**Background**

We supply science toys to shop chains and schools, which review our range every year. They ask for a solar racer: a toy buggy kit for children from eight years that runs from a solar panel on its roof or, indoors, from one AA cell. It should look like a racing buggy with a rear wing, and its works should be visible. The maker is an injection moulder with a hand assembly bench.

**Goals**

- 50,000 kits a year.
- At least 1 m/s on a smooth level floor from the cell. In full sun it must start and run on the panel alone.
- The child sets the steering by hand before a run. The setting must hold when one front wheel is knocked with 5 N fore and aft. At full lock the car must circle in a space 1.5 m across.
- The cell can be changed without taking the car apart, but only with a tool, and no loose screw may result.

**Constraints**

- Assembled size at most 280 x 120 x 70 mm, for the display box. Mass at most 160 g with its cell.
- At least 7 mm clear of the floor, for door strips and rug edges.
- The cell is an IEC LR6, at most 14.5 mm in diameter and 50.5 mm long. The panel must never charge it, and a reversed cell must do nothing.
- A child's brief push of 20 N, straight down on the middle of the car, the roof, the panel, the wing or the steering control, must break nothing. Nor may a twist of 0.08 N m on the steering control against its stop.
- Use indoors and in summer sun, dry.
- No mould may need more than two side slides.
- The bench does all pressing and soldering. The child finishes the kit with one small cross-head screwdriver.

# The design

**A quarter of a watt for 160 grams**

A car at the mass limit, with rolling resistance at 2.5% of its weight, needs 0.16 x 9.81 x 0.025 = 0.039 N of thrust. That is little, but a small solar panel gives little too, so friction and gearing matter more than strength in the drive.

Strength is set by hands. A push of 20 N in the middle of the cell bay bends the car between its axles with 20 x 77 x 108 / 185 = 900 N mm. The same push on the panel's rear edge puts about 10 N on each rear wheel.

**Works in one line, sun on top**

Steering, cell, switch board, motor and rear axle lie in one line, which gives a wheelbase of 185 mm and a length of 250 mm. The panel lies above the board and the motor. Placed on a tail deck behind the wing, out of its shade, its 68 mm would take the car to 318 mm, past the box.

The bonnet is the other place for it. That is 80 mm long and 20 to 33 mm wide, 54% of the 68 x 58 mm panel's area, so about 100 mA. The chosen motor draws 145 mA rated; the roof panel gives 190 mA at 2.5 V in full sun. The cage's roof is an open frame, and its window clears all five cells.

**Six to one round a corner**

The motor is a flat 300-size can, rated 0.39 mN m. Straight on the axle it would push with 0.00039 / 0.023 = 0.017 N, less than half of what is needed. An 8-tooth pinion on a 48-tooth crown gear gives 0.39 x 6 x 0.85 = 2.0 mN m, or 0.087 N at the tyres. At an estimated 3,000 rpm the wheels turn at 500 rpm, which is 1.2 m/s.

A spur pair of the same teeth puts the shafts 14 mm apart. The can's radius is 12.2 mm and the axle's 1 mm, so 0.8 mm is left between them: no room for a case wall. With the crown gear the motor lies lengthwise, its face 21.5 mm ahead of the axle.

The gear floats 0.1 mm each way between two sleeves of the case, which take the thrust. Two brass bushes near the wheels carry the 2 mm steel axle. With 10 N on a wheel 6.9 mm outside the bush's middle, it sees 69 / 0.785 = 88 MPa, far below its yield of over 200 MPa.

The motor's cradle reaches 13.4 mm below the axle. Rear wheels of the front size, 39.5 mm, would leave at most 6.4 mm to the floor. At 46 mm they leave 9.6 mm under the axle and 8.5 mm at the cradle's front edge, because the car then sits 1.8 degrees nose down.

**A steering setting that stays put**

Each knuckle turns between an eye of the chassis and a plate screwed below. A tie rod joins their forward arms and carries a ribbed knob, whose ribs are 16 gear teeth that roll on a toothed arc in the bumper. The knob turns 97.5 degrees for 20 degrees at the wheels, and the slot's ends are the stops.

A squeezed silicone ring of 70 Shore A under the rod gives an estimated 33 mN m of friction at the knob. Through the ratio of 4.9 that is 162 mN m at the kingpins, or 16 N at a wheel 10 mm out. A plain lever on one kingpin with the same ring would hold only 3.3 N.

A push of 20 N on the knob puts 10 N on each arm. A rib on the arm keeps the stress at its root under 30 MPa; acetal yields near 65.

**A chassis with a hole in its floor**

From above, the cell could be reached only with the cage and the housing off. So it comes out through the floor, and the opening takes the middle out of a deck 1.7 mm thick. Two keels beside it, 1.5 mm thick and up to 8.1 mm deep, replace that stiffness. Alone, without webs and beads, they see at mid-cell 900 / (2 x 1.4 x 8.1² / 6) = 29 MPa; ABS yields near 40.

The drive case hangs under the tail on two rows of screws 12.9 mm apart, so that the joint can carry bending. The cage snaps into the deck with four barbed tabs. The barbs face inward, because a hand that pinches the sides then drives them further in.

**Two sources that never meet**

A centre-off slide switch joins the motor to the cell, to the panel or to neither. No position joins cell and panel. Ribs beside the positive contact stand 0.6 mm proud: a correct cell's nub passes between them, and a reversed cell's flat end stops short.

A resettable 0.5 A fuse, not in the model yet, is to guard the cell against a short. A stalled motor draws about 0.4 A and won't trip it at room temperature; in summer heat it holds less, so its derating has to be checked.

Six leads of 28 AWG end in plugs with two, three and four ways, which can't be swapped. The cell's black lead lies in a groove of the deck; the panel's leads have a service loop. No lead crosses a moving joint.

**What the moulds ask for**

At 50,000 a year most of the pieces made for this car are moulded. ABS serves for chassis, plate, drive case, cover, wing, tray, housing, door and rear wheels, and a clear tinted grade for the cage. Knuckles, tie rod, knob, hub caps, crown gear and wing struts slide or snap, so they are acetal; the front wheels and the pinion are nylon, running on steel and acetal. The tyres are compression-moulded EPDM, for the sun.

Most moulds have two plates. The wheels' tyre lugs are staggered from side to side so that they need no slides. The cage and the cell housing take two slides each, the most of any. Axles and bushes are headed, and the contacts stamped. Motor, panel, switch, plugs and screws are bought; all 18 tapping screws are 2 x 6.

**From the bench to the child**

The bench sets the door's insert, builds steering and drive, presses on the wheels and solders the leads. It passes the panel's plug through the tray before the panel is taped in.

The child clips in the contacts, screws down the board and plugs in the leads. The panel is plugged in while its tray lies beside the car. Then follow the housing, struts, wing, tray and cage. The cell goes in last, and its door closes with a captive screw.

**Against the brief**

- Size: met, 250 x 104 x 62 mm of 280 x 120 x 70 mm.
- Mass: the budget is 120 g, but the pieces add up to an estimated 138 g. Within 160 g; to be weighed.
- Speed: 1.2 m/s on an estimated motor speed; to be tested.
- Sun: 190 mA against 145 mA rated; starting from rest to be tested.
- Steering hold: an estimated 16 N with the wheels straight. Near full lock a knock on the tyre's front or back has a lever of up to 16 mm, which leaves 162 / 16 = 10 N. That meets the 5 N by this estimate; to be tested. A ring of 50 Shore A is about 2.2 times less stiff: it would give 15 mN m at the knob and hold only 15 x 4.9 / 16 = 4.6 N there. The harder ring makes the knob stiffer to turn: 33 mN m takes 3.7 N from each of two fingers on its 9 mm.
- Circle: the bumper sweeps about 1.2 m of the 1.5 m, so the geometry meets it. The rear axle is solid and the front wheels steer parallel, so the tyres scrub and the car will slow at full lock; to be tested.
- Floor clearance: met, 8.5 mm against 7 mm.
- Largest LR6: met, 14.5 mm in a bay 14.9 mm wide; at 50.5 mm long it leaves the spring 4.3 mm.
- Cell change with a tool and no loose screw, reversed cell, no charging: met, by the captive screw, the 0.6 mm ribs and the switch.
- Slides: met, two at most, as allowed.
- Bench work, screwdriver and looks: met. The child presses and solders nothing and drives eight screws with one cross recess; the works show through the cage.
- Volume: not shown; cavities, cycle times and bench time have to be worked out for 50,000 kits.
- Summer sun: EPDM tyres stand it, but ABS yellows and grows brittle with long exposure; a UV-stabilised grade must be chosen and tested.
- Pushes of 20 N: to be tested. The wing is the weak spot. A free car tips at about 6 N there, but with the chassis held I estimate 38 MPa in the drive case, too near ABS's 40 to pass, and nearly 80 N on each rear mounting screw. Before release the case needs more section there, and the screws' pull-out a sum. A push amidships makes the car sag by about 4 mm.
- Twist of 0.08 N m: 20 N on teeth that mesh over 2.8 mm; to be tested.

design.py (build123d, millimetres) builds the pieces and their assembly, and ends with product, the parts list, where each made piece names the folder of its shop programs. Its other words: bodies: what moves as one, the first standing still; joins: how the copies of a body hold; joints: a tree, each at 0 in the pose drawn; holds_by: the pair that keeps a setting, or hand, or load; flexible: thin and springy; stops: copies that meet at the end of a range; loops: pins that close a linkage; couples: gears, screws, belts and cables; rolls: how it runs on the floor; cables: drawn only; order: each copy with the way it comes from, and how far; show: about six seconds of the product at work; along: threaded on before the wire is fixed; planet: wheels on a carrier; yearly: how many are made in a year; spec: the ratings, loads, sizes and flows of such a product; drives: what moves each axis. Part 1 of 3:

FILE: design.py
"""Dual-power solar racer: a moulded toy buggy that runs from its roof panel or from one AA cell."""

import math
from itertools import pairwise

from build123d import *

# Sizes are in the chassis frame: x rearward from the front axle, y to the right, z up. Paired features list the right one.

# Moulding and fits
WALL, THIN_WALL, DRAFT, FINE_DRAFT, EDGE_R, EDGE_BREAK = 1.5, 1.2, 1, 0.5, 0.5, 0.2
GAP, ROOM, MERGE = 0.1, 0.3, 0.5  # between faces that locate, between faces that only pass, and how far a feature sinks into its neighbour
PRESS, RUN, GRIP = 0.02, 0.25, 0.04  # on the diameter: a plastic bore under the shank of a knurled shaft, a moulded running fit, the squeeze of a clamp
SCREW_D, SCREW_L, PILOT_D, CLEAR_D, BOSS_D, PILOT_DEPTH = 2, 6, 1.6, 2.3, 4.6, 4.9
SCREW_HEAD_D, SCREW_HEAD_H, SCREW_POINT, RECESS_L, RECESS_W, RECESS_DEPTH = 3.8, 1.65, 1.6, 2, 0.5, 0.9  # pan head, cross recess
PEG_D, PEG_L, LEAD_IN, WIDE_LEAD_IN, BARB = 2.2, 2.5, 0.3, 0.6, 0.5

# Wheels
WHEELBASE, FRONT_Z, REAR_Z = 185, 19.7, 17.2
FRONT_R, REAR_R, FRONT_Y, REAR_Y = 19.75, 23, 40, 40.5
TYRE_T, TYRE_W, TYRE_STRETCH = 1.5, 2.6, 0.5  # the tyres are drawn unstretched; on the rim their radius grows by about 0.45
RIM_W, RIM_T, RIM_BEVEL, LUG_H, LUG_T, LUG_ARC = 4.8, 1.2, 0.15, 0.7, 1, 30
SPOKES, SPOKE_ROOT, SPOKE_TIP, SPOKE_BLEND, SPOKE_DEPTH, SPOKE_TIP_DEPTH, SPOKE_DRAFT = 5, 2.8, 1.4, 4, 4.2, 2.2, 4
HUB_D, FRONT_HUB_L, REAR_HUB_IN, REAR_HUB_OUT, REAR_HUB_TIP, HUB_HOLE = 6.4, 6, 4.5, 8.2, 4.2, 1.2
REAR_HUB_COLLAR, REAR_HUB_NECK, FRONT_PLAY, FRONT_FLOAT, REAR_FLOAT = 5, 5.8, 0.2, 0.25, 0.5
CAP_D, CAP_RIM, CAP_H, CAP_SEAT, CAP_TIP, CAP_DOME_R = 8.5, 1.2, 3, 2.2, 3, 6
HUB_GATE_R, CAP_GROOVE_W, CAP_GROOVE_DEPTH = 2.55, 1.5, 0.6  # the stub of the front wheel's gate runs in a groove under the cap
WHEEL_PHASES = {"front left": 50, "front right": -7, "rear left": 8, "rear right": 0}

# Chassis: flat webs with round beads on top
DECK_LOW, DECK_TOP, DECK_PARTING = 23.3, 25, 24.1
BEAD_W, BEAD_TOP, BRACE_W, BRACE_TOP, BEAD_BEND, BEAD_ROUND = 2, 26.8, 1.7, 26.6, 2.5, 0.42  # the last as a share of the width
BUMPER_EDGE = [(-29.6, 0), (-29.6, 21), (-33.8, 32), (-33.8, 47), (-29, 52)]
DECK_EDGE = [*BUMPER_EDGE, (-25.2, 49.2), (-26.4, 46), (-26.4, 34.6), (-24.1, 32.4), (-4.5, 16), (4, 16.7), (31, 16.5), (75, 30.2), (83, 33.4), (103, 41.4), (107.4, 47.7), (114, 47.7), (116, 45), (144, 45), (147, 47.9), (158, 47.9), (158, 24.5), (150.5, 24.5), (147, 21), (147, 0)]
DECK_WINDOWS = [
    [(-25.4, 19.8), (-20.4, 25.5), (-24.8, 29.6), (-30, 29.6)],
    [(-12.6, 9.6), (-8.2, 14.6), (-16.8, 22.2), (-23.2, 15.3), (-18.9, 14.8), (-15.3, 13)],
    [(-32, 33.2), (-29.2, 33.2), (-29.2, 45.4), (-32, 45.4)],
    [(6.5, 5), (12, 5), (12, 10.8), (6.5, 10.8)],
    [(18, 5), (24.5, 5), (24.5, 10.8), (18, 10.8)],
    [(33, 10.3), (79.5, 10.3), (77.5, 24.4), (33, 11.8)],
    [(88.5, 10.3), (112.8, 10.3), (145.5, 39), (112, 39), (85.5, 28)],
    [(124.5, 13), (131, 13), (131, 18.8)]]
CENTRE_WINDOWS = [[(-11.6, 2), (-4.2, 10), (-4.2, -10), (-11.6, -2)], [(6.5, 2.8), (12, 2.8), (12, -2.8), (6.5, -2.8)], [(18, 2.8), (24.5, 2.8), (24.5, -2.8), (18, -2.8)]]
WINDOW_R = 0.6
RAIL = [(4.6, 11.6), (8, 14.4), (31, 14.2), (75, 27), (112, 42.2), (153.5, 42.2), (153.5, 27)]
BUMPER_BAR = [(-2, 11.8), (-24.5, 31.3), (-31.6, 31.3)]
BUMPER_RIB, RIB_T, RIB_LOW = [(-13.8, 22), (-3.5, 13.2), (0, 13.6)], 1.3, 19.8  # ribs under the webs
NOSE_RIB, NOSE_RIB_FADE = [(0, 13.6), (33, 13.6), (52, 18.8)], 34  # fades out from this x on
BAY_Y, KEEL_T, KEEL_X, KEEL_DEEP_X, KEEL_LOW = 7.45, 1.5, (26, 132.2), (48, 72, 118), (16.8, 15.2)  # two keels flank the cell bay and the drive's nose
KEEL_Y = BAY_Y + KEEL_T / 2
BRACES = [[(118, 11.2), (152.6, 41.6)], [(85, 10.4), (81.2, 29.3)], [(-18.4, 25.9), (-27.6, 15.4)], [(0, 21.4), (0, 26.9)]]
CROSS_BEADS = [[(15, -14.2), (15, 14.2)], [(27.5, -14.1), (27.5, 14.1)], [(-1.9, -14.2), (-1.9, 14.2)]]
VEE_BEAD, VEE_R = [(-5.4, -14.2), (-17.4, 0), (-5.4, 14.2)], 9
POD_BEAD = [(-27.6, 31.3), (-27.6, 46), (-26.6, 48.4)]
LIP_LOW, LIP_END, LAMP_Y, LAMP_Z, LAMP_D, LAMP_OUT, LAMP_EDGE = 21.3, (-27.8, 50.9), (37, 43.4), 22.7, 4.4, 1.4, 0.9
POST_Y, POST_D, POST_TOP, POST_WELL_D, POST_WELL_LOW, POST_CORE_D, POST_RIB, POST_WEB_D = 17.7, 9, 27.3, 6.8, 19.2, 4, 1.1, 12
EYE_D, EYE_NECK, EYE_RING_D, EYE_RING_TOP = 8.5, 6, 5.4, 25.9
EYE_RIB = [(21.6, DECK_LOW), (21.6, 20.8), (26.1, 22), (26.1, DECK_LOW)]  # from each post out under its kingpin eye

# Steering
KINGPIN_Y, PIN_D, ARM_L, LOCK = 30, 2.9, 19.5, 20
PLATE_LOW, PLATE_TOP, COLLAR_D, COLLAR_H = 15.2, 16.7, 11.2, 0.8
PLATE_EDGE, PLATE_R = [(-7, 21), (-3.4, 29), (3.4, 29), (7, 21)], 3
BARREL_D, BARREL_WELL_D, BARREL_WELL, FLOAT = 7, 5, 1, 0.15
KINGPIN_LOW, KINGPIN_TOP = 14.6, 26.3
ARM_ROOT_W, ARM_W, ARM_LOW, ARM_TOP, ARM_EYE_D, ARM_RIB_L, ARM_RIB_TOP = 3.6, 2.4, 18.2, 21.1, 6.5, 15.8, 22.9
STUB_COLLAR_D, STUB_L = 4.4, 16
STUB_SHOULDER, CAP_Y = FRONT_Y - KINGPIN_Y - FRONT_HUB_L / 2 - FRONT_FLOAT, FRONT_Y + FRONT_HUB_L / 2 + FRONT_FLOAT
STUB_SEAT = CAP_Y + CAP_SEAT - STUB_L - KINGPIN_Y  # the stub axle's inner end, from the kingpin; the cap stops on its outer end
ROD_LOW, ROD_TOP, ROD_PIN_LOW, ROD_LUG_D, ROD_LUG_Y, ROD_GUSSET_Y = 21.3, 23.1, 17.9, 10, 1.5, 12
ROD_RIB_X, ROD_RIB = -17.1, [(26.2, ROD_LOW), (26.2, 19.4), (8, 16.2)]  # a rib under the rod passes behind the friction ring: its place and side view
MODULE, PRESSURE, DEDENDUM, BACKLASH = 0.5, 20, 1.25, 0.1
KNOB_X, KNOB_TEETH, KNOB_TOP, KNOB_WELL_D, KNOB_WELL, KNOB_EDGE = -21.7, 16, 34.6, 3.4, 8.5, 0.7
KNOB_SPIGOT_D, RING_CORD, RING_GAP = 4, 1.5, 1.2  # O-ring 4 x 1.5, squeezed 20%
WASHER_BORE, WASHER_D, WASHER_T = 2.7, 6, 0.5  # ISO 7089 M2.5
RACK_TEETH = KNOB_TEETH + round(2 * ARM_L / MODULE)
RACK_ADDENDUM, RACK_TOP, SLOT_W, SLOT_TOP = 0.4, 26.1, 9.5, 27
SLOT_X = KNOB_X + ARM_L
SLOT_ARC = LOCK - math.degrees((SLOT_W - MODULE * (KNOB_TEETH + 2)) / 2 / ARM_L)

# Rear drive
MOTOR_D, MOTOR_L, MOTOR_FACE, MOTOR_BOSS_D, MOTOR_BOSS_L, SHAFT_D, SHAFT_L = 24.4, 12.5, 163.5, 6.5, 1.7, 2, 10  # a 300-size can
TAG_R, TAG_Y, TAG_L, TAG_W, TAG_T, CAN_R, SHAFT_INSIDE, SHAFT_PLAY = 8.5, 2.7, 2.5, 1.8, 0.4, 0.8, 11, 0.04
PINION_TEETH, PINION_SHIFT, PINION_TIP_R, PINION_ROOT_R, PINION_L, PINION_SEAT, PINION_VENT = 8, 0.4, 2.65, 1.5, 4.2, 3.4, 1
CROWN_TEETH, CROWN_IN_R, CROWN_OUT_R, CROWN_TIP, CROWN_ROOT, CROWN_BACKLASH = 48, 11.7, 13, 1.7, 2.9, 0.2  # tip and root: from the pinion's axis
CROWN_D, CROWN_HUB_D, CROWN_HUB_L, CROWN_BOSS_D, CROWN_BOSS_L, HUB_TEETH, HUB_MODULE, HUB_WELL_D = 26.4, 4.2, 5, 5.4, 2, 14, 0.7, 6.2
CROWN_ENDS = (-CROWN_ROOT - THIN_WALL - CROWN_HUB_L, CROWN_BOSS_L - CROWN_ROOT)
AXLE_D, AXLE_L, AXLE_PLAY, AXLE_CHAMFER = 2, 90, 0.1, 0.3
SEAT_D, SEAT_L, SEAT_CONE, FLANGE_D, FLANGE_T, FLANGE_WELL = 2.4, 6, 0.6, 3.2, 0.8, 1  # the crown gear passes the wheel's knurl freely and stops on a flange
SEAT_END = CROWN_ENDS[1] - FLANGE_WELL
SLEEVE_D, SLEEVE_BORE_D, CROWN_FLOAT = 5.6, 2.8, 0.1  # the crown gear floats between two sleeves of the case; on the inner one 0.08 of backlash is left
SLEEVE_ENDS = (CROWN_ENDS[0] - CROWN_FLOAT, CROWN_ENDS[1] + CROWN_FLOAT)
BUSH_D, BUSH_L, BUSH_FLANGE_D, BUSH_FLANGE_T = 4, 3, 5.6, 0.85
TUBE_D, TUBE_Y = 7, REAR_Y - REAR_HUB_IN - REAR_FLOAT - BUSH_FLANGE_T
CASE_X, CASE_BAR_X, CASE_END_X, CASE_RAIL_Y, CASE_RAIL_W, CASE_R = 133.5, 145.8, 195, 19.3, 6.4, 1.5
CASE_POCKETS, POCKET_W = [(147.3, 154.2), (159.6, 162.6), (181.4, 188.8)], 3.6
CASE_SCREW_X, CASE_NOSE_X, CASE_NOSE_Y, CASE_FLARE_X, CASE_FLARE_Y = (157, 191.5), 126.6, BAY_Y - EDGE_BREAK, 142, 12.5
FLARE_POCKET_R = 1.2
DOWEL_X, DOWEL_Y = 141, 14.6
MOUNT_X, MOUNT_Y, MOUNT_TOP = (129.3, 142.2), 3.7, 28.8  # two rows of screws carry the drive
MOUNT_RIB_X, MOUNT_RIB_Y = (116, 126, 142, 146), 6.2  # a rib above each keel carries it on past both rows
MOUNTS = [(x, y) for x in MOUNT_X for y in (-MOUNT_Y, MOUNT_Y)]
CASE_SCREWS = [(x, y) for x in CASE_SCREW_X for y in (-CASE_RAIL_Y, CASE_RAIL_Y)]
STRAP_X, STRAP_W, STRAP_FLARE, STRAP_POCKET = 155.4, 6.4, 10, 2.2
CRADLE_T, CRADLE_LIP_DROP, CRADLE_PLAY, SLIT, LAND_H = 1.2, 5, 0.4, 0.3, 0.15  # the screws draw the cover tight on motor and bushes until its lands seat; 0.25 is then left round the axle
CRADLE_VENT = (7, 12)  # under the motor
CRADLE_BACK, CRADLE_FRONT, COVER_FACE = MOTOR_FACE - MOTOR_L - CRADLE_PLAY, MOTOR_FACE + CRADLE_PLAY, REAR_Z - SLIT

# Wing and struts
STRUT_T, STRUT_WINDOW_R, STRUT_TOP, STRUT_BOSS_D, STRUT_BOSS_LOW = 2.4, 0.4, 46.3, 5.8, 42
FOOT_X, FOOT_L, TENON_L, TENON_DEPTH, CLAW_T, CLAW_GAP, CLAW_TIP, CLAW_WINDOW = 172, 15, 9, 3.6, 1.2, 0.2, 1.4, 3  # a tenon and two claws in a slot of the case
WING_PEG_X, WING_SCREW_X, WING_SCREW_Z = 198.2, 202.2, 44.3
STRUT = [(161, DECK_LOW), (176, 38), (181, 40.8), (190, 43), (194, 44.6), (196, STRUT_TOP), (WING_SCREW_X, STRUT_TOP), (WING_SCREW_X, 42.2), (200.5, 42.2), (195.3, 40.3), (186.4, 37.6), (184, 36.3), (182.2, 34.4), (177.6, 27), (182.4, DECK_LOW)]
STRUT_WINDOWS = [[(168.2, 26.3), (172.4, 30.4), (176.6, 30.4), (174.4, 26.3)], [(174.6, 32.6), (177.9, 35.8), (179.9, 36.4), (177.8, 32.6)]]
STRUT_RIM, STRUT_RIM_W = 0.3, 1.2  # a raised rim along the leading edge
WING_Y, WING_LOW, WING_NOSE_X, WING_LEAD_X, WING_STEP_Y, WING_CREASE_X, WING_TAIL_X, WING_FLAP_RISE = 39, 50.6, 192, 195.2, 16, 206, 211.5, 1.9
FIN, FIN_T, FIN_R = [(192.4, 53.4), (215.2, 55.2), (215.2, 51), (207.5, 45), (201.5, 45.4), (192.4, 48.8)], 1.8, 1.5
WING_BOSS_W, FLAP_SHIFT = 4.6, 0.3
SPAR_X, SPAR_T, SPAR_H = (199.8, 205.4), 1, 3

# Solar panel and its tray
PANEL_X, PANEL_L, PANEL_W, PANEL_T, PANEL_LOW, PANEL_PLAY = 136.6, 68, 58, 2.3, 48.2, 0.4
CELLS, CELL_L, CELL_PITCH, CELL_GAP, CELL_T, FINGERS, FINGER_L, FINGER_W, FINGER_T, RIBBON_W, RIBBON_BREAK = 5, 60, 10.4, 0.3, 0.2, 5, 27.5, 0.7, 0.1, 2, 0.7
TRAY_RIM, TRAY_TOP, TRAY_R, TRAY_LEDGE, TRAY_LUG_L, TRAY_LUG_T, TRAY_LUG_TOP = 1.4, 50.9, 4, 2.4, 9, 1.1, 52.6
TRAY_RIB_LOW, TRAY_RIB_END, TRAY_SADDLE_Y, TRAY_PROP_L = 39.5, 45, 5, 2.6  # ribs under the panel rest on the cell cover and on the motor's strap
LEG_Y, LEG_D, LEG_BORE_D, LEG_BORE_LOW, SOCKET_D, SOCKET_TOP = 19.7, 4.6, 2, 31.5, 7, 34.5

# Cell housing. IEC LR6 (AA): 14.5 x 50.5 at most
AA_D, AA_L, AA_NUB_D, AA_NUB_L, AA_CHAMFER, AA_X, AA_Z = 14.3, 50.3, 5.1, 1.2, 0.4, 51.8, 33.3
COVER_X, COVER_END_X, COVER_Y, COVER_TOP, COVER_R, COVER_T = 39, 138.6, 9, 42, 5, 1
COVER_NOSE = [(COVER_X, 6.6, 31.5), (43, 8.2, 40.2), (49, COVER_Y, COVER_TOP)]  # x, half width, top
COVER_NOTCH_X, COVER_NOTCH, COVER_NOTCH_FLOOR, COVER_HOLE_X, COVER_HOLE_D = 46.4, (4.4, 4), 40.2, 53.6, 3
SIGN_X, SIGN_L, SIGN_W, SIGN_H = (68, 82), 4, 0.9, 0.2  # minus and plus in the bay's ceiling
COVER_WINDOW_X, COVER_WINDOW_L, COVER_WINDOW_Z = (60.8, 90), 10, (28.2, 40.4)
COVER_SCREW_X, COVER_BOSS_LOW, COVER_LUG_L, COVER_LUG_W, COVER_LUG_R = 35.4, 19.2, 9.6, 5.6, 1.6
TONGUE_W, TONGUE_L, HOOK_T = 3, 2, 1.3
TONGUE_Y, HOOK_X, HOOK_LOW = COVER_Y - COVER_T + TONGUE_W / 2, COVER_END_X + ROOM, DECK_TOP + HOOK_T + 2 * GAP
CLIP_T, CLIP_W, CLIP_GAP, CLIP_R, CLIP_LONG, CLIP_SHORT, CLIP_TAG, CLIP_HOLE_D, CLIP_EYE = 0.3, 6, 2, 0.6, 11, 8.4, 3.3, 1, 1.7
CLIP_FACE, END_WALL_TOP, END_WALL_T, CLIP_OVERBEND = CLIP_GAP / 2 + CLIP_T, 37, 2.25, 2  # each leg of a clip is bent so many degrees further than it sits
GUARD_Y, GUARD_PROUD = CLIP_W / 2 + EDGE_BREAK, 0.6  # ribs beside each clip pass the nub (5.5 at most, 1 high at least) and hold a reversed cell off
SPRING_D, SPRING_WIRE, SPRING_FITTED, SPRING_FREE = 5.5, 0.45, 4.5, 7.5
END_WALL_X = (AA_X - SPRING_FITTED - CLIP_T - CLIP_GAP / 2, AA_X + AA_L + CLIP_T + CLIP_GAP / 2)
BAY_X = (END_WALL_X[0] + CLIP_FACE + GUARD_PROUD, END_WALL_X[1] - CLIP_FACE - GUARD_PROUD)
LEAD_WAY, LEAD_WAY_W, LEAD_WAY_DEPTH = [(42.6, 5.2), (46.3, 8.85), (104.4, 8.85), (107, 6.2)], 0.8, 0.75  # the black lead's groove, under the cover's wall

# Cell door in the floor, with a captive M2 screw in a brass insert
DOOR_T, DOOR_Y, DOOR_SCREW_X, DOOR_BOSS_D, DOOR_TONGUE_W = 1.1, BAY_Y - EDGE_BREAK, 43.2, 5, 2.2
CRADLE_X, CRADLE_Y, CRADLE_TOP = (55, 97), 3.8, 29.2
CAPTIVE_L, CAPTIVE_THREAD, CAPTIVE_NECK_D, CAPTIVE_HOLE_D, CAPTIVE_PITCH = 7, 2.8, 1.4, 1.7, 0.4
DOOR_BOSS_LOW = DECK_LOW - CAPTIVE_L + CAPTIVE_THREAD
INSERT_D, INSERT_L, INSERT_BOSS_D, INSERT_BOSS_TOP = 3, 3, 6, 27.3

# Switch board
BOARD_X, BOARD_L, BOARD_W, BOARD_T, BOARD_R, BOARD_LOW, BOARD_HOLE_X, BOARD_HOLE_D = 121, 26, 13.8, 1, 1, 29.4, 10.4, 2.2
SWITCH_L, SWITCH_W, SWITCH_H, SWITCH_PITCH, SLIDER_W, SLIDER_L, THROW = 10.6, 4, 4, 2.54, 2, 9, 2
SWITCH_FLOOR, SHOE_L, SHOE_W, SHOE_H = 1, 4, 2.8, 1.5
JST_PITCH, JST_END, JST_W, JST_H, JST_OFFSET, JST_WALL, JST_FLOOR, JST_KEY_W, PLUG_H = 1.5, 1.5, 3.5, 4.5, 0.45, 0.6, 1.2, 1, 5.6  # JST ZH
JST_X, JST_Y, JST_HOLE_D, JST_TAIL_D, JST_TAIL_L, MOTOR_WAYS, PANEL_WAYS, CELL_WAYS = 5, 4.3, 0.73, 0.5, 2.7, 2, 3, 4  # unlike plugs can't be swapped
CELL_JST_X, PIN_HOLE_D, TAIL_D, TAIL_L, LEAD_D = -2.2, 0.8, 0.7, 2.4, 0.7
SWITCH_PINS = [(k * SWITCH_PITCH, 0) for k in (-1, 0, 1)]
MOTOR_PINS = [(JST_X - k * JST_PITCH, -JST_Y) for k in reversed(range(MOTOR_WAYS))]  # plus first, minus last
PANEL_PINS = [(JST_X - k * JST_PITCH, JST_Y) for k in range(PANEL_WAYS)]
CELL_PINS = [(CELL_JST_X - k * JST_PITCH, JST_Y) for k in range(CELL_WAYS)]

# Cage: a faceted shell on these corners, whose skirts lean out toward the chassis
CAGE_CORNERS = {"nose": (-0.3, 8.4, 27.3), "knee": (10, 10.2, 32.6), "peak": (89.8, 16.4, 58.3), "roof front": (101, 31.8, 54.4), "roof rear": (176, 31.8, 54.4),
                "sill front": (78, 30.3, 36.6), "sill rear": (108.2, 44.55, 36.3), "shoulder front": (117.3, 44, 44.3), "shoulder rear": (159, 44, 44.3), "fender": (184.8, 51.4, 51.5)}
CAGE_CREST = ["nose", "knee", "peak", "roof front", "roof rear"]
CAGE_BELT = ["nose", "knee", "sill front", "sill rear", "shoulder front", "shoulder rear", "fender", "roof rear"]
CAGE_FACETS = [["knee", "peak", "sill front"], ["peak", "roof front", "sill front"], ["sill front", "roof front", "sill rear"], ["sill rear", "roof front", "shoulder front"],
               ["roof front", "roof rear", "shoulder rear", "shoulder front"], ["roof rear", "fender", "shoulder rear"]]
CAGE_SIDE_T, CAGE_TOP_T, CAGE_LEAN, CAGE_FOOT, CAGE_WINDOW_R, CAGE_WINDOW_INSET = 1.3, 1.5, 4, 15, 0.5, 0.12
CAGE_ROUNDED, CAGE_EDGE_R, CAGE_BEAD_X, CAGE_BEAD_R = (CAGE_CREST[1:3], CAGE_BELT[4:-1]), 1.2, 107, 1.3
CAGE_RIBS = [(91, 22, 52.6), (174.6, 38, 50.4)]  # x, half length and lower edge of the ribs under the cross bars
TABS, TAB_LOW, TAB_BARB, BARB_LAND = [(108.6, 112.4), (150, 156)], 20.3, 1, 0.4
CAGE_HEM = [(8.2, DECK_TOP), (13.6, 30), (74.8, 33.4), (75.4, DECK_TOP), (82.2, DECK_TOP), (82.7, 33.2), (105.2, 32.6), (105.6, DECK_TOP), (108.4, DECK_TOP), (TABS[0][0], TAB_LOW), (TABS[0][1], TAB_LOW),
            (112.9, 35.4), (118.6, 41), (147.2, 40.4), (147.8, DECK_TOP), (149.8, DECK_TOP), (TABS[1][0], TAB_LOW), (TABS[1][1], TAB_LOW), (156.2, DECK_TOP), (157.8, DECK_TOP), (187, 45.2)]
CAGE_TOP_WINDOWS = [[(11.4, 7.4), (36.7, 9.6)], [(61, 11.7), (87.6, 13.6)], [(91.8, 15), (98.8, 24.8)], [(103.7, 29.8), (172.3, 29.8)]]
CAGE_PLATES, CAGE_PLATE_SINK = [[(1.6, 6.4), (12.5, 7.1)], [(35.5, 9.1), (62.5, 11.4)]], 0.4
CAGE_SIDE_WINDOWS = [[(25, 12), (86.2, 17.3), (77.4, 28.2)], [(91, 20), (97.6, 29), (83.2, 29.9)], [(87.6, 33.1), (100.9, 32.7), (111.8, 41.8), (108.7, 42.8)],
                     [(107.6, 33.8), (117.6, 42.3), (157, 42.3), (167, 33.8)], [(173.6, 35.5), (180.6, 48.3), (163, 43.2)]]

# The larger rear wheels tip the chassis nose down by this angle
RAKE = math.degrees(math.asin((REAR_R - FRONT_R) / math.hypot(WHEELBASE, FRONT_Z - REAR_Z)) + math.atan2(FRONT_Z - REAR_Z, WHEELBASE))
ON_FLOOR = Pos(0, 0, FRONT_R) * Rot(0, -RAKE, 0) * Pos(0, 0, -FRONT_Z)
SIDES = (-1, 1)
ON_BASE = (Align.CENTER, Align.CENTER, Align.MIN)


def tan(degrees):
    return math.tan(math.radians(degrees))


def level(z):
    return Plane.XY.offset(z)


def flipped(points):
    return [(x, -y) for x, y in points]


def whole(half):
    """An outline from its right half."""
    return half + [p for p in flipped(half)[::-1] if p[1]]


def paired(x, y):
    return [(x, -y), (x, y)]


def outline(points, radius=0):
    """A polygon with rounded corners, facing up."""
    turn = sum(a[0] * b[1] - b[0] * a[1] for a, b in pairwise([*points, points[0]]))
    with BuildSketch() as shape:
        Polygon(*(points if turn > 0 else points[::-1]), align=None)
        if radius:
            fillet(shape.vertices(), radius)
    return shape.sketch


def polar(radius, angle):
    return radius * math.cos(angle), radius * math.sin(angle)


def half_tooth(teeth, module, radius, shift=0, backlash=BACKLASH / 2):
    """Half the angle that an involute tooth covers at a radius."""
    involute = lambda a: math.tan(a) - a
    pitch, pressure = module * teeth / 2, math.radians(PRESSURE)
    thickness = module * (math.pi / 2 + 2 * shift * math.tan(pressure)) - backlash
    return thickness / (2 * pitch) + involute(pressure) - involute(math.acos(min(pitch * math.cos(pressure) / radius, 1)))


def gear(teeth, module, tip=None, root=None, shift=0, backlash=BACKLASH / 2):
    """The outline of a spur gear with a tooth on +x."""
    pitch = module * teeth / 2
    tip, root = tip or pitch + module * (1 + shift), root or pitch - module * (DEDENDUM - shift)
    start = max(root, pitch * math.cos(math.radians(PRESSURE)))
    radii = (start, (start + tip) / 2, tip)
    with BuildSketch() as shape:
        with BuildLine():
            for k in range(teeth):
                flank = lambda side, n=k: [polar(r, 2 * math.pi * n / teeth + side * half_tooth(teeth, module, r, shift, backlash)) for r in radii]
                rising, falling, following = flank(-1), flank(1), flank(-1, k + 1)
                ThreePointArc(*rising)
                Line(rising[-1], falling[-1])
                ThreePointArc(*falling[::-1])
                feet = [(x * root / start, y * root / start) for x, y in (falling[0], following[0])] if start > root else []
                Polyline(falling[0], *feet, following[0])
        make_face()
    return shape.sketch


def strip(path, width, bend=BEAD_BEND):
    """The plan of a rib along a path."""
    with BuildSketch() as plan:
        if len(path) == 2:
            SlotCenterPoint(tuple((a + b) / 2 for a, b in zip(*path)), path[1], width)
        else:
            with BuildLine(mode=Mode.PRIVATE) as middle:
                FilletPolyline(*path, radius=bend)
            SlotArc(middle.wire(), width)
    return plan.sketch


def bead(path, width, top, bend=BEAD_BEND):
    """A round-topped rib that stands on the chassis webs."""
    with BuildPart() as rib:
        with BuildSketch(level(DECK_TOP)):
            add(strip(path, width, bend))
        extrude(amount=top - DECK_TOP)
        fillet(rib.edges().group_by(Axis.Z)[-1], BEAD_ROUND * width)
    return rib.part


def peg(length, diameter=PEG_D):
    """A pin with a lead-in, standing on z = 0."""
    with BuildPart() as pin:
        Cylinder(diameter / 2, length, align=ON_BASE)
        chamfer(pin.edges().sort_by(Axis.Z)[-1], LEAD_IN)
    return pin.part


def lead_in(diameter, size=LEAD_IN):
    """The chamfer at the mouth of a hole that runs from z = 0 downward."""
    with BuildPart() as mouth:
        Cone(diameter / 2, diameter / 2 + size, size, align=(Align.CENTER, Align.CENTER, Align.MAX))
    return mouth.part


def drafted_rib(plan, root, profile, plane):
    """A rib that stands on a level or hangs from it, cut to a profile that is drawn on an upright plane."""
    with BuildPart() as rib:
        with BuildSketch(level(root)):
            add(plan)
        extrude(amount=max((z - root for _, z in profile), key=abs), taper=FINE_DRAFT)
        with BuildSketch(plane):
            add(outline(profile))
        extrude(amount=WHEELBASE, both=True, mode=Mode.INTERSECT)
    return rib.part


def steering_slot(width):
    """The kidney that the knob sweeps."""
    with BuildSketch() as slot:
        with BuildLine(mode=Mode.PRIVATE) as middle:
            CenterArc((SLOT_X, 0), ARM_L, 180 - SLOT_ARC, 2 * SLOT_ARC)
        SlotArc(middle.wire(), width)
    return slot.sketch


def skirt_y(z):
    """The outside of the cage's straight skirt at a height."""
    _, y, top = CAGE_CORNERS["shoulder front"]
    return y + (top - z) * tan(CAGE_LEAN)


def skirt_inside(z):
    return skirt_y(z + CAGE_TOP_T) - CAGE_SIDE_T


def make_chassis():
    with BuildPart() as slot_rim:
        with BuildSketch(level(DECK_TOP)):
            add(steering_slot(SLOT_W + 2 * (GAP + BEAD_W)))
            add(steering_slot(SLOT_W + 2 * GAP), mode=Mode.SUBTRACT)
        extrude(amount=SLOT_TOP - DECK_TOP)
        fillet(slot_rim.edges().group_by(Axis.Z)[-1], BEAD_ROUND * BEAD_W)
        with BuildSketch(level(DECK_TOP)):
            add(steering_slot(SLOT_W + BEAD_W))
        extrude(amount=RACK_TOP - DECK_TOP)
    with BuildPart() as lamp:
        Cylinder(LAMP_D / 2, LAMP_OUT + 1, align=ON_BASE)
        fillet(lamp.edges().sort_by(Axis.Z)[-1], LAMP_EDGE)
    with BuildPart() as end_wall:  # the cell lies on +x
        with BuildSketch():
            Rectangle(END_WALL_T, 2 * (GUARD_Y + MERGE))
        extrude(amount=END_WALL_TOP - DECK_TOP, taper=FINE_DRAFT)
        fillet(end_wall.edges().group_by(Axis.Z)[-1].filter_by(Axis.Y), CLIP_R + LEAD_IN)
        with BuildSketch():
            with Locations(paired(GUARD_PROUD / 2, GUARD_Y + RIB_T / 2)):
                Rectangle(2 * CLIP_FACE + GUARD_PROUD, RIB_T)
        extrude(amount=END_WALL_TOP - DECK_TOP, taper=FINE_DRAFT)
    (front, back), (knee, deep_front, deep_back), (shallow, deep), nose_end = KEEL_X, KEEL_DEEP_X, KEEL_LOW, NOSE_RIB[-1][0]
    keel = drafted_rib(strip([(front - KEEL_T, KEEL_Y), (back, KEEL_Y)], KEEL_T), DECK_LOW,
                       [(front, DECK_LOW), (front, RIB_LOW), (knee, shallow), (deep_front, deep), (deep_back, deep), (back + KEEL_T, REAR_Z), (back + KEEL_T, DECK_LOW)], Plane.XZ)
    nose_rib = drafted_rib(strip(NOSE_RIB, RIB_T), DECK_LOW, [(-RIB_T, DECK_LOW), (-RIB_T, RIB_LOW), (NOSE_RIB_FADE, RIB_LOW), (nose_end + RIB_T, DECK_LOW - MERGE), (nose_end + RIB_T, DECK_LOW)], Plane.XZ)
    ends = [(MOUNT_RIB_X[0] - RIB_T, MOUNT_RIB_Y), (MOUNT_RIB_X[-1] + RIB_T, MOUNT_RIB_Y)]
    heights = (DECK_TOP + MERGE, MOUNT_TOP - ROOM, MOUNT_TOP - ROOM, DECK_TOP + MERGE)
    mount_rib = drafted_rib(strip(ends, WALL), DECK_TOP, [(MOUNT_RIB_X[0], DECK_TOP), *zip(MOUNT_RIB_X, heights), (MOUNT_RIB_X[-1], DECK_TOP)], Plane.XZ)
    eye_rib = drafted_rib(strip([(0, POST_Y), (0, KINGPIN_Y)], WALL), DECK_LOW, EYE_RIB, Plane.YZ)
    with BuildPart() as post:
        with BuildSketch(level(DECK_PARTING)) as waist:
            Circle(POST_D / 2)
        extrude(amount=POST_TOP - DECK_PARTING, taper=DRAFT)
        extrude(waist.sketch, amount=PLATE_TOP - DECK_PARTING, taper=FINE_DRAFT)
        fillet(post.edges().group_by(Axis.Z)[-1], EDGE_R)
        chamfer(post.edges().group_by(Axis.Z)[0], LEAD_IN)
    with BuildPart() as chassis:
        # Webs, kingpin eyes and windows
        with BuildSketch(level(DECK_LOW)):
            add(outline(whole(DECK_EDGE)))
            Rectangle(EYE_NECK, 2 * KINGPIN_Y)
            with Locations(paired(0, KINGPIN_Y)):
                Circle(EYE_D / 2)
            with Locations(paired(0, POST_Y)):
                Circle(POST_WEB_D / 2)
            for window in DECK_WINDOWS + [flipped(w) for w in DECK_WINDOWS] + CENTRE_WINDOWS:
                add(outline(window, WINDOW_R), mode=Mode.SUBTRACT)
            # The cell goes in from below, its nub through a notch
            add(outline(whole([(BAY_X[0], BAY_Y), (BAY_X[1], BAY_Y), (BAY_X[1], GUARD_Y), (BAY_X[1] + GUARD_PROUD, GUARD_Y)])), mode=Mode.SUBTRACT)
        extrude(amount=DECK_TOP - DECK_LOW)
        # The knob's slot, with a toothed arc in its front wall
        add(slot_rim.part)
        with BuildSketch(level(DECK_LOW)):
            with Locations((SLOT_X, 0)):
                add(gear(RACK_TEETH, MODULE, root=MODULE * RACK_TEETH / 2 - RACK_ADDENDUM, tip=MODULE * (RACK_TEETH / 2 + DEDENDUM), backlash=-BACKLASH))
            add(steering_slot(SLOT_W), mode=Mode.INTERSECT)
        extrude(amount=SLOT_TOP - DECK_LOW, mode=Mode.SUBTRACT)
        # Bumper: front lip, root ribs and lamps
        with BuildSketch(level(LIP_LOW)):
            inner = [(x + WALL, y) for x, y in BUMPER_EDGE[:-1]] + [LIP_END]
            add([outline(BUMPER_EDGE + inner[::-1]), strip(BUMPER_RIB, RIB_T)])
            mirror(about=Plane.XZ)
        extrude(amount=DECK_LOW - LIP_LOW)
        with Locations([Pos(BUMPER_EDGE[2][0] + 1, side * y, LAMP_Z) * Rot(0, -90, 0) for y in LAMP_Y for side in SIDES]):
            add(lamp.part)
        # Keels and ribs below the webs, and beads above
        add([half for rib in (keel, nose_rib, eye_rib) for half in (rib, rib.mirror(Plane.XZ))])
        with BuildSketch(level(DECK_LOW)):  # each keel is tied to the nose's rib
            with Locations(paired(front + RIB_T / 2, (KEEL_Y + NOSE_RIB[0][1]) / 2)):
                Rectangle(RIB_T, NOSE_RIB[0][1] - KEEL_Y)
        extrude(amount=RIB_LOW + ROOM - DECK_LOW, taper=FINE_DRAFT)
        add([bead(p, BEAD_W, BEAD_TOP) for path in (RAIL, BUMPER_BAR) for p in (path, flipped(path))])
        add([bead(p, BRACE_W, BRACE_TOP) for p in BRACES + [flipped(b) for b in BRACES] + CROSS_BEADS + [POD_BEAD, flipped(POD_BEAD)]])
        add(bead(VEE_BEAD, BRACE_W, BRACE_TOP, VEE_R))
        # Kingpin eyes and the cored posts that carry the steering plate
        with Locations([(x, y, DECK_TOP) for x, y in paired(0, KINGPIN_Y)]):
            Cylinder(EYE_RING_D / 2, EYE_RING_TOP - DECK_TOP, align=ON_BASE)
        with BuildSketch(level(DECK_LOW)):
            with Locations(paired(0, KINGPIN_Y)):
                Circle((PIN_D + RUN) / 2)
        extrude(amount=BEAD_TOP - DECK_LOW, mode=Mode.SUBTRACT)
        with Locations(paired(0, POST_Y)):
            add(post.part)
        with BuildSketch(level(POST_TOP)):
            with Locations(paired(0, POST_Y)):
                Circle(POST_WELL_D / 2)
                Circle(POST_CORE_D / 2, mode=Mode.SUBTRACT)
                Rectangle(POST_D, POST_RIB, mode=Mode.SUBTRACT)
        extrude(amount=POST_WELL_LOW - POST_TOP, taper=FINE_DRAFT, mode=Mode.SUBTRACT)
        with BuildSketch(level(PLATE_TOP)):
            with Locations(paired(0, POST_Y)):
                Circle(PILOT_D / 2)
        extrude(amount=PILOT_DEPTH, taper=FINE_DRAFT, mode=Mode.SUBTRACT)
        with BuildSketch(level(POST_TOP)):
            with Locations(paired(0, POST_Y)):
                Circle(SCREW_D / 2)
        extrude(amount=PLATE_TOP + PILOT_DEPTH - POST_TOP, taper=DRAFT, mode=Mode.SUBTRACT)
        # Slots for the cage's barbed tabs
        with BuildSketch(level(DECK_LOW)):
            slot_out, slot_in = skirt_y(DECK_LOW) + TAB_BARB + GAP, skirt_inside(DECK_TOP) - GAP / 2
            for x0, x1 in TABS:
                with Locations(paired((x0 + x1) / 2, (slot_out + slot_in) / 2)):
                    Rectangle(x1 - x0 + 2 * ROOM, slot_out - slot_in)
        extrude(amount=DECK_TOP - DECK_LOW, mode=Mode.SUBTRACT)
        # Cell bay: the end walls that the contacts straddle, the black lead's groove and the boss for the door's insert
        with Locations([Pos(x, 0, DECK_TOP) * Rot(0, 0, turn) for x, turn in zip(END_WALL_X, (0, 180))]):
            add(end_wall.part)
        with BuildSketch(level(DECK_TOP)):
            add(strip(LEAD_WAY, LEAD_WAY_W, 3 * LEAD_D))
        extrude(amount=-LEAD_WAY_DEPTH, mode=Mode.SUBTRACT)
        with Locations((DOOR_SCREW_X, 0, DECK_TOP)):
            Cylinder(INSERT_BOSS_D / 2, INSERT_BOSS_TOP - DECK_TOP, align=ON_BASE)
        with Locations((DOOR_SCREW_X, 0, INSERT_BOSS_TOP)):
            Hole(INSERT_D / 2, INSERT_BOSS_TOP - DECK_LOW)
        # Bosses for the board, the cell cover and the drive, and the ribs beside the drive's
        posts = [(BOARD_X + side * BOARD_HOLE_X, 0) for side in SIDES]
        for places, start, end in ((posts, DECK_TOP, BOARD_LOW), (MOUNTS, DECK_TOP, MOUNT_TOP), ([(COVER_SCREW_X, 0)], DECK_LOW, COVER_BOSS_LOW)):
            with BuildSketch(level(start)):
                with Locations(places):
                    Circle(BOSS_D / 2)
            extrude(amount=end - start, taper=DRAFT)
        add([mount_rib, mount_rib.mirror(Plane.XZ)])
        with BuildSketch(level(DECK_PARTING)):
            with Locations(posts + MOUNTS + [(COVER_SCREW_X, 0)]):
                Circle(PILOT_D / 2)
        extrude(amount=BOARD_LOW - DECK_PARTING, both=True, taper=-FINE_DRAFT, mode=Mode.SUBTRACT)
        # Dowels for the drive, and the slot for the selector's slider
        with Locations([Pos(x, y, DECK_LOW) * Rot(180, 0, 0) for x, y in paired(DOWEL_X, DOWEL_Y)]):
            add(peg(PEG_L))
        with BuildSketch(level(DECK_LOW)):
            with Locations((BOARD_X, 0)):
                RectangleRounded(SLIDER_W + 2 * (THROW + EDGE_R), SLIDER_W + 2 * EDGE_R, EDGE_R)
        extrude(amount=DECK_TOP - DECK_LOW, mode=Mode.SUBTRACT)
        # Hooks over the cell cover's tongues, each above a window for the mould's core
        back, top = HOOK_X + TONGUE_L, HOOK_LOW + HOOK_T
        for side in SIDES:
            with BuildSketch(Plane.XZ.offset(side * TONGUE_Y)):
                add(outline([(back, DECK_TOP), (back + HOOK_T, DECK_TOP), (back + HOOK_T, top), (HOOK_X, top), (HOOK_X, HOOK_LOW + LEAD_IN), (HOOK_X + 2 * LEAD_IN, HOOK_LOW), (back, HOOK_LOW)]))
            extrude(amount=TONGUE_W / 2, both=True)
        with BuildSketch(level(DECK_LOW)):
            with Locations(paired((COVER_END_X + back) / 2, TONGUE_Y)):
                Rectangle(back - COVER_END_X, TONGUE_W + 2 * ROOM)
        extrude(amount=DECK_TOP - DECK_LOW, mode=Mode.SUBTRACT)
        # Sockets for the panel tray
        with BuildSketch(level(DECK_TOP)):
            with Locations(paired(PANEL_X, LEG_Y)):
                Circle(SOCKET_D / 2 + (SOCKET_TOP - DECK_TOP) * tan(DRAFT))
        extrude(amount=SOCKET_TOP - DECK_TOP, taper=DRAFT)
        with BuildSketch(level(DECK_TOP)):
            with Locations(paired(PANEL_X, LEG_Y)):
                Circle((LEG_D + RUN) / 2)
        extrude(amount=SOCKET_TOP - DECK_TOP, taper=-FINE_DRAFT, mode=Mode.SUBTRACT)
        with Locations([(x, y, DECK_TOP) for x, y in paired(PANEL_X, LEG_Y)]):
            Hole(CLEAR_D / 2, DECK_TOP - DECK_LOW)
        # Lead-ins for the tray's legs and the kingpins
        with Locations([(x, y, SOCKET_TOP) for x, y in paired(PANEL_X, LEG_Y)]):
            add(lead_in(LEG_D + RUN, LEAD_IN + GAP), mode=Mode.SUBTRACT)
        with Locations([Pos(x, y, DECK_LOW) * Rot(180, 0, 0) for x, y in paired(0, KINGPIN_Y)]):
            add(lead_in(PIN_D + RUN), mode=Mode.SUBTRACT)
    return chassis.part


def cage_body(inside=False):
    """The cage's faceted solid down to CAGE_FOOT, or the room in it, which is open at the rear."""
    corners = {name: Vector(p) for name, p in CAGE_CORNERS.items()}
    if inside:
        corners = {name: p - Vector(0, CAGE_SIDE_T, CAGE_TOP_T) for name, p in corners.items()}
        corners["nose"] += Vector(CAGE_SIDE_T, 0, 0.5)
        corners["roof rear"] += Vector(1, 0, 0)
        corners["fender"] += (corners["fender"] - corners["shoulder rear"]) * 0.03
    foot = lambda p: Vector(p.X, p.Y + (p.Z - CAGE_FOOT) * tan(CAGE_LEAN), CAGE_FOOT)
    left = lambda p: Vector(p.X, -p.Y, p.Z)
    crest, belt = [corners[n] for n in CAGE_CREST], [corners[n] for n in CAGE_BELT]
    sides = [[corners[n] for n in facet] for facet in CAGE_FACETS] + [[a, b, foot(b), foot(a)] for a, b in pairwise(belt)]
    across = [[a, b, left(b), left(a)] for a, b in pairwise([foot(crest[0]), *crest, foot(crest[-1])])]
    base = [foot(p) for p in belt] + [left(foot(p)) for p in belt[::-1]]
    return Solid(Shell([Face(Wire.make_polygon(f)) for f in sides + [[left(p) for p in f] for f in sides] + across + [base]]))


def below_hem(reach=30):
    """All that lies under the cage's lower edge."""
    (x0, z0), (x1, z1) = CAGE_HEM[0], CAGE_HEM[-1]
    with BuildPart() as below:
        with BuildSketch(Plane.XZ):
            add(outline([(x0 - reach, z0), *CAGE_HEM, (x1 + reach, z1), (x1 + reach, -reach), (x0 - reach, -reach)]))
        extrude(amount=CAGE_CORNERS["fender"][1] + reach, both=True)
    return below.part


def make_cage():
    with BuildPart() as recesses:
        with BuildSketch(level(DECK_TOP)):
            add([outline(whole(plate)) for plate in CAGE_PLATES])
        extrude(amount=CAGE_CORNERS["peak"][2] - DECK_TOP)
        with Locations((0, 0, -CAGE_PLATE_SINK)):
            add(cage_body(), mode=Mode.SUBTRACT)
    with BuildPart() as ribs:
        for x, half, low in CAGE_RIBS:
            with BuildSketch(level(low)):
                with Locations((x, 0)):
                    Rectangle(THIN_WALL, 2 * half)
            extrude(amount=CAGE_CORNERS["peak"][2] - low, taper=-FINE_DRAFT)
        add(cage_body(inside=True), mode=Mode.INTERSECT)
    with BuildPart() as leg_bead:
        (x0, y0, _), (x1, y1, top) = CAGE_CORNERS["sill front"], CAGE_CORNERS["sill rear"]
        face = y1 + (CAGE_BEAD_X - x1) * (y1 - y0) / (x1 - x0) + (top - DECK_TOP) * tan(CAGE_LEAN)
        with Locations(Pos(CAGE_BEAD_X, face - EDGE_BREAK, DECK_TOP - MERGE) * Rot(CAGE_LEAN, 0, 0)):
            Cone(CAGE_BEAD_R, GAP, top - DECK_TOP, align=ON_BASE)
    with BuildPart() as cage:
        add(cage_body())
        middles = [(Vector(CAGE_CORNERS[a]) + Vector(CAGE_CORNERS[b])) / 2 for line in CAGE_ROUNDED for a, b in pairwise(line)]
        fillet([cage.edges().sort_by_distance((p.X, side * p.Y, p.Z))[0] for p in middles for side in SIDES], CAGE_EDGE_R)
        add([leg_bead.part, leg_bead.part.mirror(Plane.XZ)])
        add(cage_body(inside=True), mode=Mode.SUBTRACT)
        add(ribs.part)
        add(below_hem(), mode=Mode.SUBTRACT)
        # The nose and bonnet plates lie sunk between the bars
        add(recesses.part, mode=Mode.SUBTRACT)
        # Windows, drawn straight up so that the mould needs no slides
        for window in [whole(w) for w in CAGE_TOP_WINDOWS] + CAGE_SIDE_WINDOWS + [flipped(w) for w in CAGE_SIDE_WINDOWS]:
            with BuildSketch(level(CAGE_HEM[1][1])):
                add(outline(window, CAGE_WINDOW_R))
                offset(amount=-CAGE_WINDOW_INSET)
            extrude(amount=CAGE_CORNERS["peak"][2] - CAGE_HEM[1][1], taper=-FINE_DRAFT, mode=Mode.SUBTRACT)
        # Barbs that catch under the rails; they face inward, so that a hand's pinch drives them further in
        catch = DECK_LOW - EDGE_BREAK
        root, foot = skirt_inside(catch), skirt_inside(TAB_LOW)
        barb = [(root + MERGE, catch), (root - TAB_BARB, catch), (root - TAB_BARB, catch - BARB_LAND), (foot - GAP / 2, TAB_LOW), (foot + MERGE, TAB_LOW)]
        for x0, x1 in TABS:
            with BuildSketch(Plane.YZ.offset(x0)):
                add(outline(barb))
                mirror(about=Plane.YZ)
            extrude(amount=x1 - x0)
    return cage.part


def make_steering_plate():
    with BuildPart() as plate:
        with BuildSketch(level(PLATE_LOW)):
            add(outline(whole(PLATE_EDGE), PLATE_R))
            with Locations(paired(0, KINGPIN_Y)):
                Circle(EYE_D / 2)
                Circle((PIN_D + RUN) / 2, mode=Mode.SUBTRACT)
            with Locations(paired(0, POST_Y)):
                Circle(CLEAR_D / 2, mode=Mode.SUBTRACT)
        extrude(amount=PLATE_TOP - PLATE_LOW)
        # Collars that centre it on the chassis posts
        with BuildSketch(level(PLATE_TOP)):
            with Locations(paired(0, POST_Y)):
                Circle(COLLAR_D / 2)
                Circle((POST_D + GAP) / 2, mode=Mode.SUBTRACT)
        extrude(amount=COLLAR_H)
        for y, z, diameter, size in ((POST_Y, PLATE_TOP + COLLAR_H, POST_D + GAP, EDGE_R), (KINGPIN_Y, PLATE_TOP, PIN_D + RUN, WIDE_LEAD_IN)):
            with Locations([(0, side * y, z) for side in SIDES]):
                add(lead_in(diameter, size), mode=Mode.SUBTRACT)
    return plate.part


def make_right_knuckle():
    """About its kingpin, with the stub axle at z = 0."""
    low, top = PLATE_TOP + FLOAT - FRONT_Z, DECK_LOW - FLOAT - FRONT_Z
    with BuildPart() as knuckle:
        with BuildSketch() as barrel:
            Circle(BARREL_D / 2)
        extrude(amount=top, taper=DRAFT)
        extrude(barrel.sketch, amount=low, taper=DRAFT)
        with BuildSketch(level(ARM_LOW - FRONT_Z)):
            add(outline(whole([(0, ARM_ROOT_W / 2), (-ARM_L, ARM_W / 2)])))
            with Locations((-ARM_L, 0)):
                Circle(ARM_EYE_D / 2)
                Circle((PIN_D + RUN) / 2, mode=Mode.SUBTRACT)
        extrude(amount=ARM_TOP - ARM_LOW)
        with Locations((-ARM_L, 0, ARM_TOP - FRONT_Z)):
            add(lead_in(PIN_D + RUN), mode=Mode.SUBTRACT)
        with BuildSketch(Plane.XZ):  # rib on the arm
            add(outline([(0, ARM_TOP - FRONT_Z), (0, ARM_RIB_TOP - FRONT_Z), (-BARREL_D, ARM_RIB_TOP - FRONT_Z), (-ARM_RIB_L, ARM_TOP - FRONT_Z)]))
        extrude(amount=RIB_T / 2, both=True)
        with BuildSketch(Plane.XZ):
            Circle(STUB_COLLAR_D / 2)
        extrude(amount=-STUB_SHOULDER)
        for face, way in ((top, -1), (low, 1)):  # core-outs
            with BuildSketch(level(face)):
                Circle(BARREL_WELL_D / 2)
            extrude(amount=way * BARREL_WELL, mode=Mode.SUBTRACT)
        with BuildSketch(level(KINGPIN_LOW - FRONT_Z)):
            Circle(PIN_D / 2)
        extrude(amount=KINGPIN_TOP - KINGPIN_LOW)
        ends = knuckle.edges().filter_by(GeomType.CIRCLE).group_by(Axis.Z)
        chamfer(ends[0], WIDE_LEAD_IN)
        chamfer(knuckle.edges().group_by(Axis.Z)[-1], LEAD_IN)
        with Locations(Pos(0, STUB_SHOULDER) * Rot(-90, 0, 0)):  # the stub axle's seat
            CounterSinkHole((AXLE_D - PRESS) / 2, AXLE_D / 2 + EDGE_BREAK, STUB_SHOULDER - STUB_SEAT)
    return knuckle.part


def make_left_knuckle():
    with BuildPart() as knuckle:
        add(make_right_knuckle())
        mirror(about=Plane.XZ, mode=Mode.REPLACE)
    return knuckle.part

def make_tie_rod():
    rib = drafted_rib(strip(paired(ROD_RIB_X, KINGPIN_Y), WALL), ROD_LOW, ROD_RIB + [(-y, z) for y, z in ROD_RIB[::-1]], Plane.YZ)
    with BuildPart() as rod:
        with BuildSketch(level(ROD_LOW)):
            with Locations((-ARM_L, 0)):
                SlotCenterToCenter(2 * KINGPIN_Y, ARM_EYE_D, rotation=90)
            add(outline(whole([(-ARM_L, ROD_GUSSET_Y), (KNOB_X - ROD_LUG_D / 2 - GAP, ROD_LUG_Y)])))
            with Locations((KNOB_X, 0)):
                Circle(ROD_LUG_D / 2)
                Circle((KNOB_SPIGOT_D + RUN) / 2, mode=Mode.SUBTRACT)
        extrude(amount=ROD_TOP - ROD_LOW)
        with Locations([(x, y, ROD_PIN_LOW) for x, y in paired(-ARM_L, KINGPIN_Y)]):
            Cylinder(PIN_D / 2, ROD_LOW - ROD_PIN_LOW, align=ON_BASE)
        chamfer(rod.edges().group_by(Axis.Z)[0], LEAD_IN)
        add(rib)  # it carries a finger's push on the knob
        with Locations((KNOB_X, 0, ROD_TOP)):
            add(lead_in(KNOB_SPIGOT_D + RUN), mode=Mode.SUBTRACT)
    return rod.part


def make_steering_knob():
    """A pinion that is long enough to grip; z = 0 bears on the tie rod."""
    height, spigot = KNOB_TOP - ROD_TOP, ROD_TOP - ROD_LOW + RING_GAP
    tip = MODULE * (KNOB_TEETH / 2 + 1)
    with BuildPart() as knob:
        extrude(gear(KNOB_TEETH, MODULE), amount=height)
        with BuildSketch(Plane.XZ):
            add(outline([(tip - KNOB_EDGE, height), (tip + KNOB_EDGE, height - 2 * KNOB_EDGE), (tip + KNOB_EDGE, height)]))
        revolve(axis=Axis.Z, mode=Mode.SUBTRACT)
        with Locations((0, 0, -spigot)):
            Cylinder(KNOB_SPIGOT_D / 2, spigot, align=ON_BASE)
        chamfer(knob.edges().group_by(Axis.Z)[0], EDGE_BREAK)
        with BuildSketch(level(height)):
            Circle(KNOB_WELL_D / 2)
        extrude(amount=-KNOB_WELL, taper=DRAFT, mode=Mode.SUBTRACT)
        Cylinder(PILOT_D / 2, 2 * height, mode=Mode.SUBTRACT)
    return knob.part


def spoked_rim(radius):
    """Rim and five spokes about z; the lugs that keep the tyre on are staggered so that the mould needs no slides."""
    seat = radius - TYRE_T
    inner = seat - RIM_T
    with BuildPart() as spokes:
        with BuildSketch() as star:
            with PolarLocations(0, SPOKES):
                add(outline([(0, -SPOKE_ROOT / 2), (inner + MERGE, -SPOKE_TIP / 2), (inner + MERGE, SPOKE_TIP / 2), (0, SPOKE_ROOT / 2)]))
            fillet(star.vertices().filter_by(lambda v: math.hypot(v.X, v.Y) < HUB_D), SPOKE_BLEND)
        extrude(amount=SPOKE_DEPTH / 2 + EDGE_BREAK, taper=SPOKE_DRAFT)
        mirror(about=Plane.XY)
        with BuildSketch(Plane.XZ):
            add(outline(whole([(0, SPOKE_DEPTH / 2), (HUB_D / 2, SPOKE_DEPTH / 2), (seat, SPOKE_TIP_DEPTH / 2)])))
        revolve(axis=Axis.Z, mode=Mode.INTERSECT)
    with BuildPart() as lug:
        with BuildSketch(Plane.XZ.rotated((0, 0, -LUG_ARC / 2))):
            add(outline([(seat - MERGE, RIM_W / 2 - LUG_T), (seat + LUG_H, RIM_W / 2 - LUG_T), (seat + LUG_H, RIM_W / 2), (seat - MERGE, RIM_W / 2)]))
        revolve(axis=Axis.Z, revolution_arc=LUG_ARC)
    with BuildPart() as rim:
        with BuildSketch(Plane.XZ):
            add(outline(whole([(inner, 0), (inner + RIM_W / 2 * tan(2 * DRAFT), RIM_W / 2), (seat - RIM_BEVEL, RIM_W / 2), (seat, RIM_W / 2 - LUG_T)])))
        revolve(axis=Axis.Z)
        add(spokes.part)
        with PolarLocations(0, SPOKES, 180 / SPOKES):
            add(lug.part)
        with PolarLocations(0, SPOKES):
            add(lug.part.mirror(Plane.XY))
    return rim.part


def make_front_wheel():
    with BuildPart() as wheel:
        add(spoked_rim(FRONT_R))
        with BuildSketch():
            Circle(HUB_D / 2)
        extrude(amount=FRONT_HUB_L / 2, both=True, taper=2)
        Cylinder((AXLE_D + FRONT_PLAY) / 2, FRONT_HUB_L, mode=Mode.SUBTRACT)
        chamfer(wheel.edges().group_by(Axis.Z)[0].sort_by(SortBy.RADIUS)[0], LEAD_IN)
    return wheel.part


def make_rear_wheel():
    with BuildPart() as wheel:
        add(spoked_rim(REAR_R))
        with BuildSketch(Plane.XZ):
            add(outline([(0, -REAR_HUB_IN), (REAR_HUB_COLLAR / 2, -REAR_HUB_IN), (HUB_D / 2, 0), (REAR_HUB_NECK / 2, SPOKE_DEPTH / 2 + EDGE_BREAK), (REAR_HUB_TIP / 2, REAR_HUB_OUT), (0, REAR_HUB_OUT)]))
        revolve(axis=Axis.Z)
        with BuildSketch(level(-REAR_HUB_IN)):  # the axle's end stops on the floor of this bore
            Circle((AXLE_D - PRESS) / 2)
        extrude(amount=REAR_HUB_IN + AXLE_L / 2 - REAR_Y, mode=Mode.SUBTRACT)
        with Locations((0, 0, REAR_HUB_OUT)):
            Hole(HUB_HOLE / 2)
        chamfer(wheel.edges().group_by(Axis.Z)[0].sort_by(SortBy.RADIUS)[0], LEAD_IN)
    return wheel.part


def tyre(radius):
    with BuildPart() as band:
        Cylinder(radius, TYRE_W)
        fillet(band.edges().filter_by(GeomType.CIRCLE), EDGE_R)
        Cylinder(radius - TYRE_T - TYRE_STRETCH, TYRE_W, mode=Mode.SUBTRACT)
    return band.part


def make_front_tyre():
    return tyre(FRONT_R)


def make_rear_tyre():
    return tyre(REAR_R)


def make_hub_cap():
    bore = (AXLE_D - PRESS) / 2
    with BuildPart() as cap:
        with BuildSketch(Plane.XZ):
            with BuildLine():
                Polyline((CAP_TIP / 2, CAP_H), (HUB_HOLE / 2, CAP_H), (HUB_HOLE / 2, CAP_SEAT), (bore, CAP_SEAT), (bore, LEAD_IN), (bore + LEAD_IN, 0), (CAP_D / 2, 0), (CAP_D / 2, CAP_RIM))
                RadiusArc((CAP_D / 2, CAP_RIM), (CAP_TIP / 2, CAP_H), -CAP_DOME_R)
            make_face()
        revolve(axis=Axis.Z)
        # The wheel bears on the land inside this groove
        with BuildSketch():
            Circle(HUB_GATE_R + CAP_GROOVE_W / 2)
            Circle(HUB_GATE_R - CAP_GROOVE_W / 2, mode=Mode.SUBTRACT)
        extrude(amount=CAP_GROOVE_DEPTH, mode=Mode.SUBTRACT)
    return cap.part


def across_rear(diameter, y0, y1):
    """A cylinder about the rear axle."""
    return Solid.make_cylinder(diameter / 2, y1 - y0, Plane((WHEELBASE, y0, REAR_Z), z_dir=(0, 1, 0)))


def axle_bores():
    """What the case and its cover leave free round the axle and the bushes."""
    step = TUBE_Y - BUSH_L - ROOM
    return [across_rear(SLEEVE_BORE_D, -step, step), across_rear(BUSH_D - GRIP, step, TUBE_Y), across_rear(BUSH_D - GRIP, -TUBE_Y, -step)]


def drafted_slab(x0, x1, way):
    """The room between two cross faces that lean in, upward (1) or downward (-1) from the axle."""
    reach = way * MOTOR_D
    lean = MOTOR_D * tan(DRAFT)
    with BuildPart() as slab:
        with BuildSketch(Plane.XZ):
            add(outline([(x0, REAR_Z), (x1, REAR_Z), (x1 - lean, REAR_Z + reach), (x0 + lean, REAR_Z + reach)]))
        extrude(amount=TUBE_Y, both=True)
    return slab.part


def along_motor(diameter):
    return Solid.make_cylinder(diameter / 2, CRADLE_FRONT - CRADLE_BACK + 2 * (WALL + MERGE), Plane((CRADLE_BACK - WALL - MERGE, 0, REAR_Z), z_dir=(1, 0, 0)))


def half_tubes(way, start):
    """The upper or lower half of the two axle tubes, from this far off the middle."""
    with BuildPart() as tubes:
        add([across_rear(TUBE_D, start, TUBE_Y), across_rear(TUBE_D, -TUBE_Y, -start)])
        with BuildSketch(level(REAR_Z)):
            with Locations((WHEELBASE, 0)):
                Rectangle(2 * TUBE_D, 2 * TUBE_Y)
        extrude(amount=way * TUBE_D, taper=DRAFT, mode=Mode.INTERSECT)
    return tubes.part


def core_out(length, width, depth, radius=WINDOW_R):
    """A drafted pocket that rises from z = 0."""
    with BuildPart() as pocket:
        for z in (0, depth):
            with BuildSketch(level(z)):
                lean = z * tan(DRAFT)
                RectangleRounded(length - 2 * lean, width - 2 * lean, radius - lean)
        loft(ruled=True)
    return pocket.part
